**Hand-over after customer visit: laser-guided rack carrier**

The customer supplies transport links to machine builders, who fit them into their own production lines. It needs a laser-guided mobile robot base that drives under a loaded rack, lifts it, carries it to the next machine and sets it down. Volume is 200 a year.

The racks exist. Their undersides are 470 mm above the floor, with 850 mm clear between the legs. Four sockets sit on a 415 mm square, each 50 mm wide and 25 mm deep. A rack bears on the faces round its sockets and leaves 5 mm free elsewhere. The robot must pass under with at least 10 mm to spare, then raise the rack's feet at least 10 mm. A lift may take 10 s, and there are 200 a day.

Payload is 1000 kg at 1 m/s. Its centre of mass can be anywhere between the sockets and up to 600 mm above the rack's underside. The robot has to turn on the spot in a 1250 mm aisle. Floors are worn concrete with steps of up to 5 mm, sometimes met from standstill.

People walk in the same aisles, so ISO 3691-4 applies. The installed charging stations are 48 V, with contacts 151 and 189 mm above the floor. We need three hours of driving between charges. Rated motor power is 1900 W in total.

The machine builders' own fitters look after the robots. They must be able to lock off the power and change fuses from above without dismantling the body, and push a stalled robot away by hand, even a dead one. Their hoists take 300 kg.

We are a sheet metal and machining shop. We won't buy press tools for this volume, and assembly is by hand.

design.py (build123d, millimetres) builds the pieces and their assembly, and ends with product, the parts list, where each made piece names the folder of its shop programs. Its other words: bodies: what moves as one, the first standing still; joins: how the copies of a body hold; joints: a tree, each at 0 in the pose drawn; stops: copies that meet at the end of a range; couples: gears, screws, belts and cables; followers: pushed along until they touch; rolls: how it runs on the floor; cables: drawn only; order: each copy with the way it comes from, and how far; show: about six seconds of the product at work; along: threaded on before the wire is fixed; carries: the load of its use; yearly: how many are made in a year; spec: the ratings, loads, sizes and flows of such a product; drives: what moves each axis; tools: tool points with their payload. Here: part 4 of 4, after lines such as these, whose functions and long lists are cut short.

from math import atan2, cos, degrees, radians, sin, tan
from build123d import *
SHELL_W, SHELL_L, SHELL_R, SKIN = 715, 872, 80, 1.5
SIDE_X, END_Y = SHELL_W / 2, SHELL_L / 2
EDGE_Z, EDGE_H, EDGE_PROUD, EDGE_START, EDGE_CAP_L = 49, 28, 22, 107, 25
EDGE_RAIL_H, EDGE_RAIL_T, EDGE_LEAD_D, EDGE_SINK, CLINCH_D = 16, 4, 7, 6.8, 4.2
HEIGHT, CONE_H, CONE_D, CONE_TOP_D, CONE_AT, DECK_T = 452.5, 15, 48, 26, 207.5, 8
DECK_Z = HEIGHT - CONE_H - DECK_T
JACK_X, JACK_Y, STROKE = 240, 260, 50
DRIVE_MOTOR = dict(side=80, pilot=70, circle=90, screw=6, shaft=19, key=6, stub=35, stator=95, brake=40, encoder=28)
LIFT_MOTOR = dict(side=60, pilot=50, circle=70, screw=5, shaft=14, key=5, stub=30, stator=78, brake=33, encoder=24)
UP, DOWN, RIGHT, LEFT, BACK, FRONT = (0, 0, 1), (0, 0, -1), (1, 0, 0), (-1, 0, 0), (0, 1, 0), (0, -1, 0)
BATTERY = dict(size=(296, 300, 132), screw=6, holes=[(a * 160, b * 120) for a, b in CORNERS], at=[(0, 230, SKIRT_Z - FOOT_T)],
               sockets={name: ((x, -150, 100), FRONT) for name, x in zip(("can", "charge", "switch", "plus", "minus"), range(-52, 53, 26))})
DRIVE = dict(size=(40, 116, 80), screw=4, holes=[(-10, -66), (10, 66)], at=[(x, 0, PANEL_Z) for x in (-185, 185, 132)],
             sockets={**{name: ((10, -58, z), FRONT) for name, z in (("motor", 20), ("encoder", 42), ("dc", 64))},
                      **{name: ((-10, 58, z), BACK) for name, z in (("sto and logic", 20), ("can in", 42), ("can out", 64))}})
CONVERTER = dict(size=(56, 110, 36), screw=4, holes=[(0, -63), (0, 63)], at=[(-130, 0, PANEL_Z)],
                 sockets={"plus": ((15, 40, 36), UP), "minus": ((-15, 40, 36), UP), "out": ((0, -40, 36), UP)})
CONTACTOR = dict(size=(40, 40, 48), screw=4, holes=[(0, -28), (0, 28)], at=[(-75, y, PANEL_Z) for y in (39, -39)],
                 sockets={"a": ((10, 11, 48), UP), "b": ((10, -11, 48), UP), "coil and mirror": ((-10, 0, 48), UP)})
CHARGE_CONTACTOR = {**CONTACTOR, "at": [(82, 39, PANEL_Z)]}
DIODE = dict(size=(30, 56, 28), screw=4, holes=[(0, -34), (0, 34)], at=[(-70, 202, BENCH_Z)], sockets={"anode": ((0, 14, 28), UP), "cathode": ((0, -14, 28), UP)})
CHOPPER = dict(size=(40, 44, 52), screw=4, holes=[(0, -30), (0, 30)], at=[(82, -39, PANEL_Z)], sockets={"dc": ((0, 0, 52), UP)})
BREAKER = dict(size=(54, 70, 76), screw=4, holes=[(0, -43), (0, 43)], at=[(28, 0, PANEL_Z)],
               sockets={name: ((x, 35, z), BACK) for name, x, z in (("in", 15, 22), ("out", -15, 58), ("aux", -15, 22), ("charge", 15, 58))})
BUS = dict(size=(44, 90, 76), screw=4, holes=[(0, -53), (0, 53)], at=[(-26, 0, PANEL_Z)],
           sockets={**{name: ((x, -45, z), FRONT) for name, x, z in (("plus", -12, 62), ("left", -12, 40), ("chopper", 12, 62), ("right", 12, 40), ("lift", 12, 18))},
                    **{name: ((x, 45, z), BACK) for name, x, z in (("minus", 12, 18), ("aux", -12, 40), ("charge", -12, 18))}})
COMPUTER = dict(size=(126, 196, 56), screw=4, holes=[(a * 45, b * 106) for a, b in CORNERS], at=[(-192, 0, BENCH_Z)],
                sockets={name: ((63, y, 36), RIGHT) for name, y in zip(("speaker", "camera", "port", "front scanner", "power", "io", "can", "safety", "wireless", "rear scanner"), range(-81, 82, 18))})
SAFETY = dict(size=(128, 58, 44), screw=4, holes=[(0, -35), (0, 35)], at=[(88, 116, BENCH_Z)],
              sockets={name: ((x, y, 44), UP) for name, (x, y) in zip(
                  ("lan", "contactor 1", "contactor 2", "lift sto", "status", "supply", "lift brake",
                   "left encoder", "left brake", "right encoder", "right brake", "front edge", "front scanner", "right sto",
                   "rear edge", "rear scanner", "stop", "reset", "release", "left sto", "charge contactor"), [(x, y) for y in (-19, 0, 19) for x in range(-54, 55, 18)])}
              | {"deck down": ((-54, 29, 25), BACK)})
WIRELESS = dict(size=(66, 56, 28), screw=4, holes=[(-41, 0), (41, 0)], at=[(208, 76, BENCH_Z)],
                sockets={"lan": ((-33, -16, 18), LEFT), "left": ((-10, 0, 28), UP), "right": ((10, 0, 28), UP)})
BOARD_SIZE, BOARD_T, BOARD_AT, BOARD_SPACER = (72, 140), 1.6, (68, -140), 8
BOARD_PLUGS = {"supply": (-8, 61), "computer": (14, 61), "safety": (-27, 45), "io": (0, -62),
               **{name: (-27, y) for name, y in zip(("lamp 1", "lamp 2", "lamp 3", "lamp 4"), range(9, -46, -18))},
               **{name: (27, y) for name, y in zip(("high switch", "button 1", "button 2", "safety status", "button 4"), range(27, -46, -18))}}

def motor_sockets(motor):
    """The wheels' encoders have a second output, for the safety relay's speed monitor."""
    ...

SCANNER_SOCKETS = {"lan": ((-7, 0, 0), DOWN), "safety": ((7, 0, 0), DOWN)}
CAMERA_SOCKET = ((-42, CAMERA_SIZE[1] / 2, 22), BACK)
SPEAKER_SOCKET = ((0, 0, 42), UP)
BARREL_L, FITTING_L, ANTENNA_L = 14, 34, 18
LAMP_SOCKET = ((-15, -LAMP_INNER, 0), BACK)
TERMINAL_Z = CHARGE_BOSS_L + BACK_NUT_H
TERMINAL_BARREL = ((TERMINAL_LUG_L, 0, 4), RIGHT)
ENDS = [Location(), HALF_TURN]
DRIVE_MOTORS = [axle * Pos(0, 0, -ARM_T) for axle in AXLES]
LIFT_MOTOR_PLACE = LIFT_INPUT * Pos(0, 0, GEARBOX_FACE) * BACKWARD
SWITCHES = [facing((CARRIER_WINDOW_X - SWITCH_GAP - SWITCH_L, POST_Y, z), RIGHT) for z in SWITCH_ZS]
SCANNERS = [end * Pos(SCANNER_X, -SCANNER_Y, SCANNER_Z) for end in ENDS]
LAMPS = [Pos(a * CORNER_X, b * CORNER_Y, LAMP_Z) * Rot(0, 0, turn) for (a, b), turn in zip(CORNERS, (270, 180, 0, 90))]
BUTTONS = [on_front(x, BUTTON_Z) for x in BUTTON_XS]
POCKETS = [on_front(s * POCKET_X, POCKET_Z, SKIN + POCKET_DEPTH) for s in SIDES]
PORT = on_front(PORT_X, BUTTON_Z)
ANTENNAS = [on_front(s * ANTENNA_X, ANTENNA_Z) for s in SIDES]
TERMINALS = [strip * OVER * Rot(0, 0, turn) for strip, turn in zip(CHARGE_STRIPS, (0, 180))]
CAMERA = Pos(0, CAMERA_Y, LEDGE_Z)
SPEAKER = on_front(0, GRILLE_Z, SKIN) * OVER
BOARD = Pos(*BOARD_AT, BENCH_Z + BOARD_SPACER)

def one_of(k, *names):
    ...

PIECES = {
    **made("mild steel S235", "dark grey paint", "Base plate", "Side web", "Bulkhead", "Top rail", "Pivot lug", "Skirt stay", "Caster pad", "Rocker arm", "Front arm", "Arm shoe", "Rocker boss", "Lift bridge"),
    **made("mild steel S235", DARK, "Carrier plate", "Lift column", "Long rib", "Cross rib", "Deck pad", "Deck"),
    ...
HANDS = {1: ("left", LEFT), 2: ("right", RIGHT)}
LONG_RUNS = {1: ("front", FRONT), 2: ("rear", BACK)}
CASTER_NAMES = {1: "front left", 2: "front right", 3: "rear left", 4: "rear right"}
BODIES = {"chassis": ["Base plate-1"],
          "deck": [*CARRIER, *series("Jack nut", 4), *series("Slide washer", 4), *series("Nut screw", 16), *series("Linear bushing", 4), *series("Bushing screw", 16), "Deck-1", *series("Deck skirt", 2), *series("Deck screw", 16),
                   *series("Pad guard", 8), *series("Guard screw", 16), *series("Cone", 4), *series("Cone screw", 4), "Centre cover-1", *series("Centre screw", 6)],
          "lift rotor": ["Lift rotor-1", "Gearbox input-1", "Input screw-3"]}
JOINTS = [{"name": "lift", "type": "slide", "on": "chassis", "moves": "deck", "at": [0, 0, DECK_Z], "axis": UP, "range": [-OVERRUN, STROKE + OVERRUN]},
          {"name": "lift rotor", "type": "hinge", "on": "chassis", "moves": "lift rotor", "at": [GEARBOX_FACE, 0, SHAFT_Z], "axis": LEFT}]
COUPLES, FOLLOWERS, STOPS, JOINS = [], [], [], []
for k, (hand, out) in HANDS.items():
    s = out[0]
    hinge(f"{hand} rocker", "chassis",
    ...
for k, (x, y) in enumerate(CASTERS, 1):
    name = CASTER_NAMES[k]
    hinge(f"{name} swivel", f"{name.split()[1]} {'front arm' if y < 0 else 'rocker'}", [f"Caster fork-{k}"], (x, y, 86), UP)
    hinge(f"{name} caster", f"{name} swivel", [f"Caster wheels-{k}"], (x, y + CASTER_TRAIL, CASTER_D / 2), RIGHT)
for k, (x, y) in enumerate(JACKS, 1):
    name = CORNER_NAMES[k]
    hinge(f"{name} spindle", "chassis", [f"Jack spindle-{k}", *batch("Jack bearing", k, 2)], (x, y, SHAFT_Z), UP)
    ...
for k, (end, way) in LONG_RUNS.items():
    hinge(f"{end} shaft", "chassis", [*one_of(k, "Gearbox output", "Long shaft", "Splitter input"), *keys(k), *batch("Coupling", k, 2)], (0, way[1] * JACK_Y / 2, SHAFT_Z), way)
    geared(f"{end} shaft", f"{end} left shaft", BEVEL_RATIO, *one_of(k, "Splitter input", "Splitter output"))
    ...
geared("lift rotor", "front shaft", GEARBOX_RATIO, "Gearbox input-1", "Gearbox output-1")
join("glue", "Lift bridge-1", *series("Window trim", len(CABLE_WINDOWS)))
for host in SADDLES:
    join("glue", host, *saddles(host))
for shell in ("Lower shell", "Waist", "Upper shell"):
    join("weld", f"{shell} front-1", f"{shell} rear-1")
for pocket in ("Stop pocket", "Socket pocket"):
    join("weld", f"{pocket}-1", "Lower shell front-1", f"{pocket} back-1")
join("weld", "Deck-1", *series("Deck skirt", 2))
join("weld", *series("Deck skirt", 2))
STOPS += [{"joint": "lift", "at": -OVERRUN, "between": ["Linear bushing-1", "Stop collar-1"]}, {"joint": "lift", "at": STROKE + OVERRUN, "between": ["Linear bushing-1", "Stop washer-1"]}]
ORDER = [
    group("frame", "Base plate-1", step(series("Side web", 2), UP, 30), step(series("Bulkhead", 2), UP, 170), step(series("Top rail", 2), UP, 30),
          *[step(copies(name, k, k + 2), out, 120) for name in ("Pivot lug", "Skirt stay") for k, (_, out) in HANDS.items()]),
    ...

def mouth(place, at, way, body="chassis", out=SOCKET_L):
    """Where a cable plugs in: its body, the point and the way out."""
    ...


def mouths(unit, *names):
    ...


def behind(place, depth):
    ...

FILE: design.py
MOUTHS = {
    **mouths(BATTERY, "battery"), **mouths(DRIVE, "left drive", "right drive", "lift drive"), **mouths(CONVERTER, "converter"),
    **mouths(CONTACTOR, "contactor 1", "contactor 2"), **mouths(CHARGE_CONTACTOR, "charge contactor"), **mouths(DIODE, "diode"), **mouths(CHOPPER, "chopper"),
    **mouths(BREAKER, "breaker"), **mouths(BUS, "block"), **mouths(COMPUTER, "computer"), **mouths(SAFETY, "safety"), **mouths(WIRELESS, "wireless"),
    **{f"board {key}": mouth(BOARD, (x, y, BOARD_T), UP, out=0) for key, (x, y) in BOARD_PLUGS.items()},
    **{f"{hand} {key}": mouth(DRIVE_MOTORS[k - 1], *socket, f"{hand} rocker") for k, (hand, _) in HANDS.items() for key, socket in motor_sockets(DRIVE_MOTOR).items()},
    **{f"lift {key}": mouth(LIFT_MOTOR_PLACE, *socket) for key, socket in motor_sockets(LIFT_MOTOR).items()},
    **{f"{end} scanner {key}": mouth(SCANNERS[k - 1], *socket) for k, (end, _) in LONG_RUNS.items() for key, socket in SCANNER_SOCKETS.items()},
    **{f"{end} edge": mouth(ENDS[k - 1], (0, -END_Y - EDGE_RAIL_T, EDGE_Z), BACK, out=0) for k, (end, _) in LONG_RUNS.items()},
    **{f"lamp {k}": mouth(place, *LAMP_SOCKET) for k, place in enumerate(LAMPS, 1)},
    **{f"button {k}{contact}": behind(place * Pos(0, y), FITTING_L) for k, place in enumerate(BUTTONS, 1) for contact, y in (("", 4), (" second", -4))},
    **{f"{name} antenna": behind(place, ANTENNA_L) for name, place in zip(("left", "right"), ANTENNAS)},
    **{f"{name} switch": behind(place, 0) for name, place in zip(("low", "high"), SWITCHES)},
    **{f"strip {name}": mouth(place * Pos(0, 0, TERMINAL_Z), *TERMINAL_BARREL, out=0) for name, place in zip(("minus", "plus"), TERMINALS)},
    "stop": behind(POCKETS[0], FITTING_L), "socket": behind(POCKETS[1], FITTING_L), "port": behind(PORT, FITTING_L),
    "camera": mouth(CAMERA, *CAMERA_SOCKET), "speaker": mouth(SPEAKER, *SPEAKER_SOCKET)}
BEND = 3.2  # radius, in diameters


def cable(d, colour, start, end, *corners):
    """Straight runs between the corners, with an arc at each. Next to a motor the last arc rides on the rocker."""
    (body, a, way_out), (last_body, b, way_in) = MOUTHS[start], MOUTHS[end]
    points = [a, *map(Vector, corners), b]
    through = [[body, a, way_out]]
    for before, corner, after in zip(points, points[1:], points[2:]):
        rides = last_body if after is b else body
        for way, side in (((corner - before).normalized(), -1), ((after - corner).normalized(), 1)):
            at = corner + way * side * BEND * d
            if min((at - through[-1][1]).length, (at - b).length) > 2:
                through.append([rides, at, way])
    through.append([last_body, b, -way_in])
    return {"d": d, "finish": f"{colour} rubber", "through": [[on, [round(v, 2) for v in at], [round(v, 3) for v in way]] for on, at, way in through]}


CABLES = [
    cable(7, "red", "battery plus", "breaker in", (26, 30, 132), (26, 30, 200), (-50, 30, 200), (-50, 105, 200), (-50, 105, 327), (43, 105, 327)),
    cable(7, "black", "battery minus", "block minus", (52, 20, 132), (52, 20, 200), (-65, 20, 200), (-65, 95, 200), (-65, 95, 375), (-14, 95, 375), (-14, 95, 323)),
    cable(7, "red", "breaker out", "contactor 1 b", (13, 85, 363), (13, 85, 315), (-115, 85, 315), (-115, 85, 405), (-115, 28, 405), (-65, 28, 405)),
    cable(7, "red", "contactor 1 a", "contactor 2 a", (-65, 50, 410), (-65, -28, 410)),
    cable(7, "red", "contactor 2 b", "block plus", (-65, -50, 400), (10, -50, 400), (10, -50, 315), (10, -105, 315), (-38, -105, 315), (-38, -105, 367)),
    cable(8, "black", "block left", "left drive dc", (-38, -95, 345), (-38, -95, 290), (-175, -95, 290), (-175, -150, 290), (-175, -150, 369)),
    cable(8, "black", "block right", "right drive dc", (-14, -95, 345), (95, -95, 345), (95, -150, 345), (95, -150, 290), (195, -150, 290), (195, -150, 369)),
    cable(8, "black", "block lift", "lift drive dc", (-14, -95, 323), (85, -95, 323), (85, -95, 260), (85, -180, 260), (85, -180, 369), (85, -110, 369), (142, -110, 369)),
    cable(7, "black", "block chopper", "chopper dc", (-14, -110, 367), (-14, -110, 315), (82, -110, 315), (82, -110, 405), (82, -39, 405)),
    cable(8, "orange", "left drive motor", "left motor", (-175, -140, 325), (-95, -140, 325), (-95, -140, 185), (-180, -140, 185), (-180, 0, 185)),
    cable(8, "orange", "right drive motor", "right motor", (195, -125, 325), (135, -125, 325), (135, -125, 185), (65, -125, 185), (65, 0, 185), (180, 0, 185)),
    cable(8, "orange", "lift drive motor", "lift motor", (142, -135, 325), (75, -135, 325), (75, -135, 255), (75, -80, 255), (170, -80, 255)),
    cable(5, "green", "left drive encoder", "left encoder", (-175, -105, 347), (-75, -105, 347), (-75, -105, 190), (-111, -105, 190), (-111, 10, 190)),
    cable(5, "green", "right drive encoder", "right encoder", (195, -135, 347), (160, -135, 347), (160, -135, 195), (111, -135, 195), (111, -10, 195)),
    cable(5, "green", "lift drive encoder", "lift encoder", (142, -135, 347), (142, -135, 262.5), (142, -170, 262.5), (230, -170, 262.5)),
    cable(6, "red", "strip plus", "diode anode", (65, 420, 189), (65, 420, 125), (20, 420, 125), (20, 420, 170), (-70, 420, 170), (-70, 145, 170), (-70, 145, 296), (-70, 216, 296)),
    cable(6, "red", "diode cathode", "charge contactor a", (-70, 188, 410), (-70, 50, 410), (92, 50, 410)),
    cable(6, "red", "charge contactor b", "breaker charge", (92, 28, 410), (92, 80, 410), (92, 80, 363), (43, 80, 363)),
    cable(6, "black", "strip minus", "block charge", (-155, 420, 151), (-155, 420, 50), (-155, 115, 50), (-155, 115, 185), (-80, 115, 185), (-80, 115, 230), (-80, 160, 230), (-38, 160, 230), (-38, 100, 230), (-38, 100, 323)),
    cable(8, "black", "socket", "battery charge", (172, -270, 175), (172, -270, 50), (-26, -270, 50), (-26, -5, 50), (-26, -5, 132)),
    cable(3, "red", "breaker aux", "converter plus", (13, 75, 327), (-15, 75, 327), (-15, 75, 375), (-115, 75, 375), (-115, 40, 375)),
    cable(3, "black", "block aux", "converter minus", (-38, 80, 345), (-38, 80, 375), (-120, 80, 375), (-120, 40, 375), (-145, 40, 375)),
    cable(5, "black", "converter out", "board supply", (-130, -40, 380), (-130, -115, 380), (-130, -115, 280), (-130, -70, 280), (60, -70, 283)),
    cable(4, "grey", "button 1 second", "battery switch", (-100, -245, 187), (-100, -245, 132), (0, -245, 132)),
    cable(4, "black", "board computer", "computer power", (82, -79, 285), (-75, -79, 285), (-75, -9, 285), (-75, -9, 256)),
    cable(4, "black", "board safety", "safety supply", (41, -95, 290), (80, -95, 290), (80, 97, 290), (80, 97, 330), (124, 97, 330)),
    cable(4, "yellow", "safety charge contactor", "charge contactor coil and mirror", (142, 135, 390), (72, 135, 390), (72, 39, 390)),
    cable(4, "yellow", "safety contactor 1", "contactor 1 coil and mirror", (52, 97, 390), (-85, 97, 390), (-85, 39, 390)),
    cable(4, "yellow", "safety contactor 2", "contactor 2 coil and mirror", (70, 97, 395), (-85, 97, 395), (-85, -39, 395)),
    cable(5, "yellow", "safety left sto", "left drive sto and logic", (124, 135, 360), (-195, 135, 360), (-195, 135, 325)),
    cable(5, "yellow", "safety right sto", "right drive sto and logic", (142, 116, 310), (142, 155, 310), (142, 155, 275), (210, 155, 275), (210, 116, 275), (175, 116, 275), (175, 116, 325)),
    cable(5, "yellow", "safety lift sto", "lift drive sto and logic", (88, 97, 325), (122, 97, 325)),
    cable(4, "yellow", "safety left brake", "left brake", (52, 116, 315), (-60, 116, 315), (-60, 116, 175), (-145, 116, 175), (-145, -16, 175)),
    cable(4, "yellow", "safety right brake", "right brake", (88, 116, 315), (88, 145, 315), (-45, 145, 315), (-45, 145, 195), (145, 145, 195), (145, 16, 195)),
    cable(4, "yellow", "safety lift brake", "lift brake", (142, 97, 320), (170, 97, 320), (170, 97, 290), (170, -75, 290), (170, -75, 243), (201.5, -75, 243)),
    cable(5, "green", "safety left encoder", "left speed", (34, 116, 310), (-55, 116, 310), (-55, 116, 170), (-15, 116, 170), (-15, -16, 170), (-111, -16, 170)),
    cable(5, "green", "safety right encoder", "right speed", (70, 116, 310), (70, 175, 310), (-50, 175, 310), (-50, 140, 310), (-50, 140, 195), (111, 140, 195), (111, 16, 195)),
    cable(4, "yellow", "stop", "safety stop", (-172, -250, 175), (-90, -250, 175), (-90, -135, 175), (-90, -135, 232), (-90, 165, 232), (70, 165, 232), (70, 165, 305), (70, 135, 305)),
    cable(4, "yellow", "button 3", "safety reset", (0, -240, 195), (-45, -240, 195), (-45, -240, 165), (-45, -145, 165), (-45, -145, 230), (-45, 65, 230), (-45, 65, 295), (60, 65, 295), (60, 135, 295), (88, 135, 295)),
    cable(4, "yellow", "button 2 second", "safety release", (-50, -250, 187), (-50, -250, 155), (50, -250, 155), (50, -220, 155), (50, -220, 205), (50, -90, 205), (135, -90, 205), (135, -90, 315), (106, -90, 315), (106, 135, 315)),
    cable(4, "yellow", "front edge", "safety front edge", (0, -370, 49), (160, -370, 49), (160, -370, 175), (160, -105, 175), (160, -105, 315), (160, 116, 315), (106, 116, 315)),
    cable(4, "yellow", "rear edge", "safety rear edge", (0, 385, 49), (-45, 385, 49), (-45, 385, 175), (-45, 135, 175), (-45, 135, 305), (34, 135, 305)),
    cable(5, "yellow", "front scanner safety", "safety front scanner", (307, -361, 128), (307, -405, 128), (307, -405, 163), (230, -405, 163), (230, -100, 163), (160, -100, 163), (160, -100, 310), (160, 116, 310), (124, 116, 310)),
    cable(5, "yellow", "rear scanner safety", "safety rear scanner", (-307, 361, 128), (-307, 405, 128), (-307, 405, 160), (-230, 405, 160), (-230, 135, 160), (-195, 135, 160), (-195, 135, 205), (-55, 135, 205), (-55, 135, 310), (52, 135, 310)),
    cable(4, "yellow", "safety status", "board safety status", (106, 97, 310), (106, -167, 310), (65, -167, 310), (65, -167, 272), (95, -167, 272)),
    cable(4, "purple", "computer can", "left drive can in", (-75, 27, 256), (-75, 27, 295), (-75, 95, 295), (-75, 95, 347), (-195, 95, 347)),
    cable(4, "purple", "left drive can out", "lift drive can in", (-195, 110, 369), (-195, 110, 400), (122, 110, 400), (122, 110, 347)),
    cable(4, "purple", "lift drive can out", "right drive can in", (122, 105, 369), (122, 105, 400), (175, 105, 400), (175, 105, 347)),
    cable(4, "purple", "right drive can out", "battery can", (175, 100, 369), (130, 100, 369), (130, 100, 285), (130, 70, 285), (-80, 70, 285), (-80, 70, 132), (-80, 40, 132), (-52, 40, 132)),
    cable(5, "blue", "front scanner lan", "computer front scanner", (293, -361, 135), (293, -400, 135), (225, -400, 135), (225, -400, 167), (225, -105, 167), (130, -105, 167), (130, -105, 295), (130, -65, 295), (-70, -65, 295), (-70, -27, 295), (-70, -27, 256)),
    cable(5, "blue", "rear scanner lan", "computer rear scanner", (-293, 361, 135), (-293, 400, 135), (-225, 400, 135), (-225, 400, 170), (-225, 81, 170), (-225, 81, 205), (-75, 81, 205), (-75, 81, 256)),
    cable(5, "blue", "safety lan", "computer safety", (34, 97, 325), (-50, 97, 325), (-50, 97, 256), (-50, 45, 256)),
    cable(5, "blue", "port", "computer port", (100, -245, 191), (100, -245, 155), (100, -210, 155), (100, -210, 200), (100, -80, 200), (-50, -80, 200), (-50, -80, 256), (-50, -45, 256)),
    cable(5, "blue", "wireless lan", "computer wireless", (120, 60, 238), (120, 60, 295), (120, 15, 295), (-70, 15, 295), (-70, 63, 295), (-70, 63, 256)),
    cable(6, "grey", "board io", "computer io", (68, -202, 300), (-40, -202, 300), (-40, -202, 256), (-40, 9, 256)),
    cable(4, "black", "camera", "computer camera", (-42, -285, 252), (-42, -285, 280), (-70, -285, 280), (-70, -285, 225), (-70, -63, 225), (-70, -63, 256)),
    cable(4, "grey", "speaker", "computer speaker", (0, -315, 331), (0, -315, 225), (-40, -315, 225), (-40, -81, 225), (-40, -81, 256)),
    cable(3, "black", "left antenna", "wireless left", (-240, -395, 200), (-200, -395, 200), (-200, -240, 200), (165, -240, 200), (165, -240, 175), (165, -95, 175), (165, -95, 290), (198, -95, 290), (198, 76, 290)),
    cable(3, "black", "right antenna", "wireless right", (240, -395, 200), (265, -395, 200), (265, -395, 170), (230, -395, 170), (230, -70, 170), (230, -70, 195), (175, -70, 195), (175, -70, 290), (175, 76, 290), (218, 76, 290)),
    cable(4, "grey", "button 1", "board button 1", (-100, -240, 195), (-100, -240, 165), (-100, -210, 165), (-100, -210, 200), (130, -210, 200), (130, -131, 200), (130, -131, 265), (95, -131, 265)),
    cable(4, "grey", "button 2", "board button 2", (-50, -240, 195), (-50, -240, 165), (-50, -210, 165), (-50, -210, 195), (134, -210, 195), (134, -140, 195), (134, -140, 280), (95, -149, 280)),
    cable(4, "grey", "button 4", "board button 4", (50, -240, 195), (125, -240, 195), (125, -240, 165), (125, -140, 165), (125, -140, 265), (125, -185, 265), (95, -185, 265)),
    cable(4, "grey", "lamp 1", "board lamp 1", (-295, -341, 155), (-295, -400, 155), (-225, -400, 155), (-225, -131, 155), (-225, -131, 195), (-95, -131, 195), (-95, -131, 280), (41, -131, 280)),
    cable(4, "grey", "lamp 2", "board lamp 2", (-262.5, 395, 155), (-225, 395, 155), (-225, -120, 155), (-225, -120, 195), (-95, -120, 195), (-95, -120, 280), (41, -120, 280), (41, -149, 280)),
    cable(4, "grey", "lamp 3", "board lamp 3", (262.5, -398, 155), (224, -398, 159), (224, -115, 159), (130, -115, 159), (130, -115, 295), (41, -115, 295), (41, -167, 295)),
    cable(4, "grey", "lamp 4", "board lamp 4", (295, 341, 155), (295, 400, 155), (225, 400, 155), (225, -95, 155), (125, -95, 155), (125, -95, 270), (125, -185, 270), (41, -185, 270)),
    cable(4, "yellow", "low switch", "safety deck down", (34, 195, 309.5), (34, 195, 245)),
    cable(4, "grey", "high switch", "board high switch", (10, 195, 367.5), (10, 195, 290), (40, 195, 290), (40, -113, 290), (95, -113, 290)),
]

product = {
    "name": "Laser-guided lifting mobile robot, 1000 kg",
    "yearly": 200,
    "pieces": PIECES,
    "bodies": BODIES,
    "joins": JOINS,
    "joints": JOINTS,
    "stops": STOPS,
    "couples": COUPLES,
    "followers": FOLLOWERS,
    # wheels: 2.39 N m x 20 x 0.9, three times that at peak
    # lift: 16:1 on a lead of 5 gives 15 kN for each N m over the train's drag, which is about 0.25 N m and is learnt in an empty stroke; 10.5 kN takes 0.95 N m at 1200 rpm.
    # The drive allows 1.25 N m upward (15 kN, the motor's rating) and 0.2 over the drag downward (3 kN); the hard stops bear both, and the brake holds 20 kN.
    "drives": [*[{"joint": f"{hand} wheel", "by": one_of(k, "Drive stator", "Drive rotor"), "rated": 43, "peak": 129, "speed": 720, "brake": True} for k, (hand, _) in HANDS.items()],
               {"joint": "lift", "by": ["Lift stator-1", "Lift rotor-1"], "rated": 15000, "peak": 15000, "speed": 6.25, "brake": True}],
    "rolls": {"along": FRONT, "wheels": [[f"{hand} wheel", f"Tyre-{k}"] for k, (hand, _) in HANDS.items()] + [[f"{name} caster", f"Caster wheels-{k}"] for k, name in CASTER_NAMES.items()]},
    "tools": [{"on": "Deck-1", "at": [0, 0, DECK_Z + DECK_T], "payload_kg": 1000}],
    "carries": [{"on": ["Deck-1"], "newtons": 9810}],
    "cables": CABLES,
    "order": ORDER,
    # the deck closes to 10 over the top cover: its skirt keeps fingers out, it moves at 6 mm a second, and stops when anyone enters the scanners' field round it
    "show": [{"move": {"roll": 600}, "seconds": 1.5}, {"light": True, "move": {"lift": STROKE}, "seconds": 1.5}, {"move": {"roll": 0}, "seconds": 1.5}, {"move": {"lift": 0}, "seconds": 1.5}],
    "spec": {"size": [SHELL_W + 2 * EDGE_PROUD, SHELL_L + 2 * EDGE_PROUD, HEIGHT], "grams": 238000, "volts": 48, "watts": 1900},
}
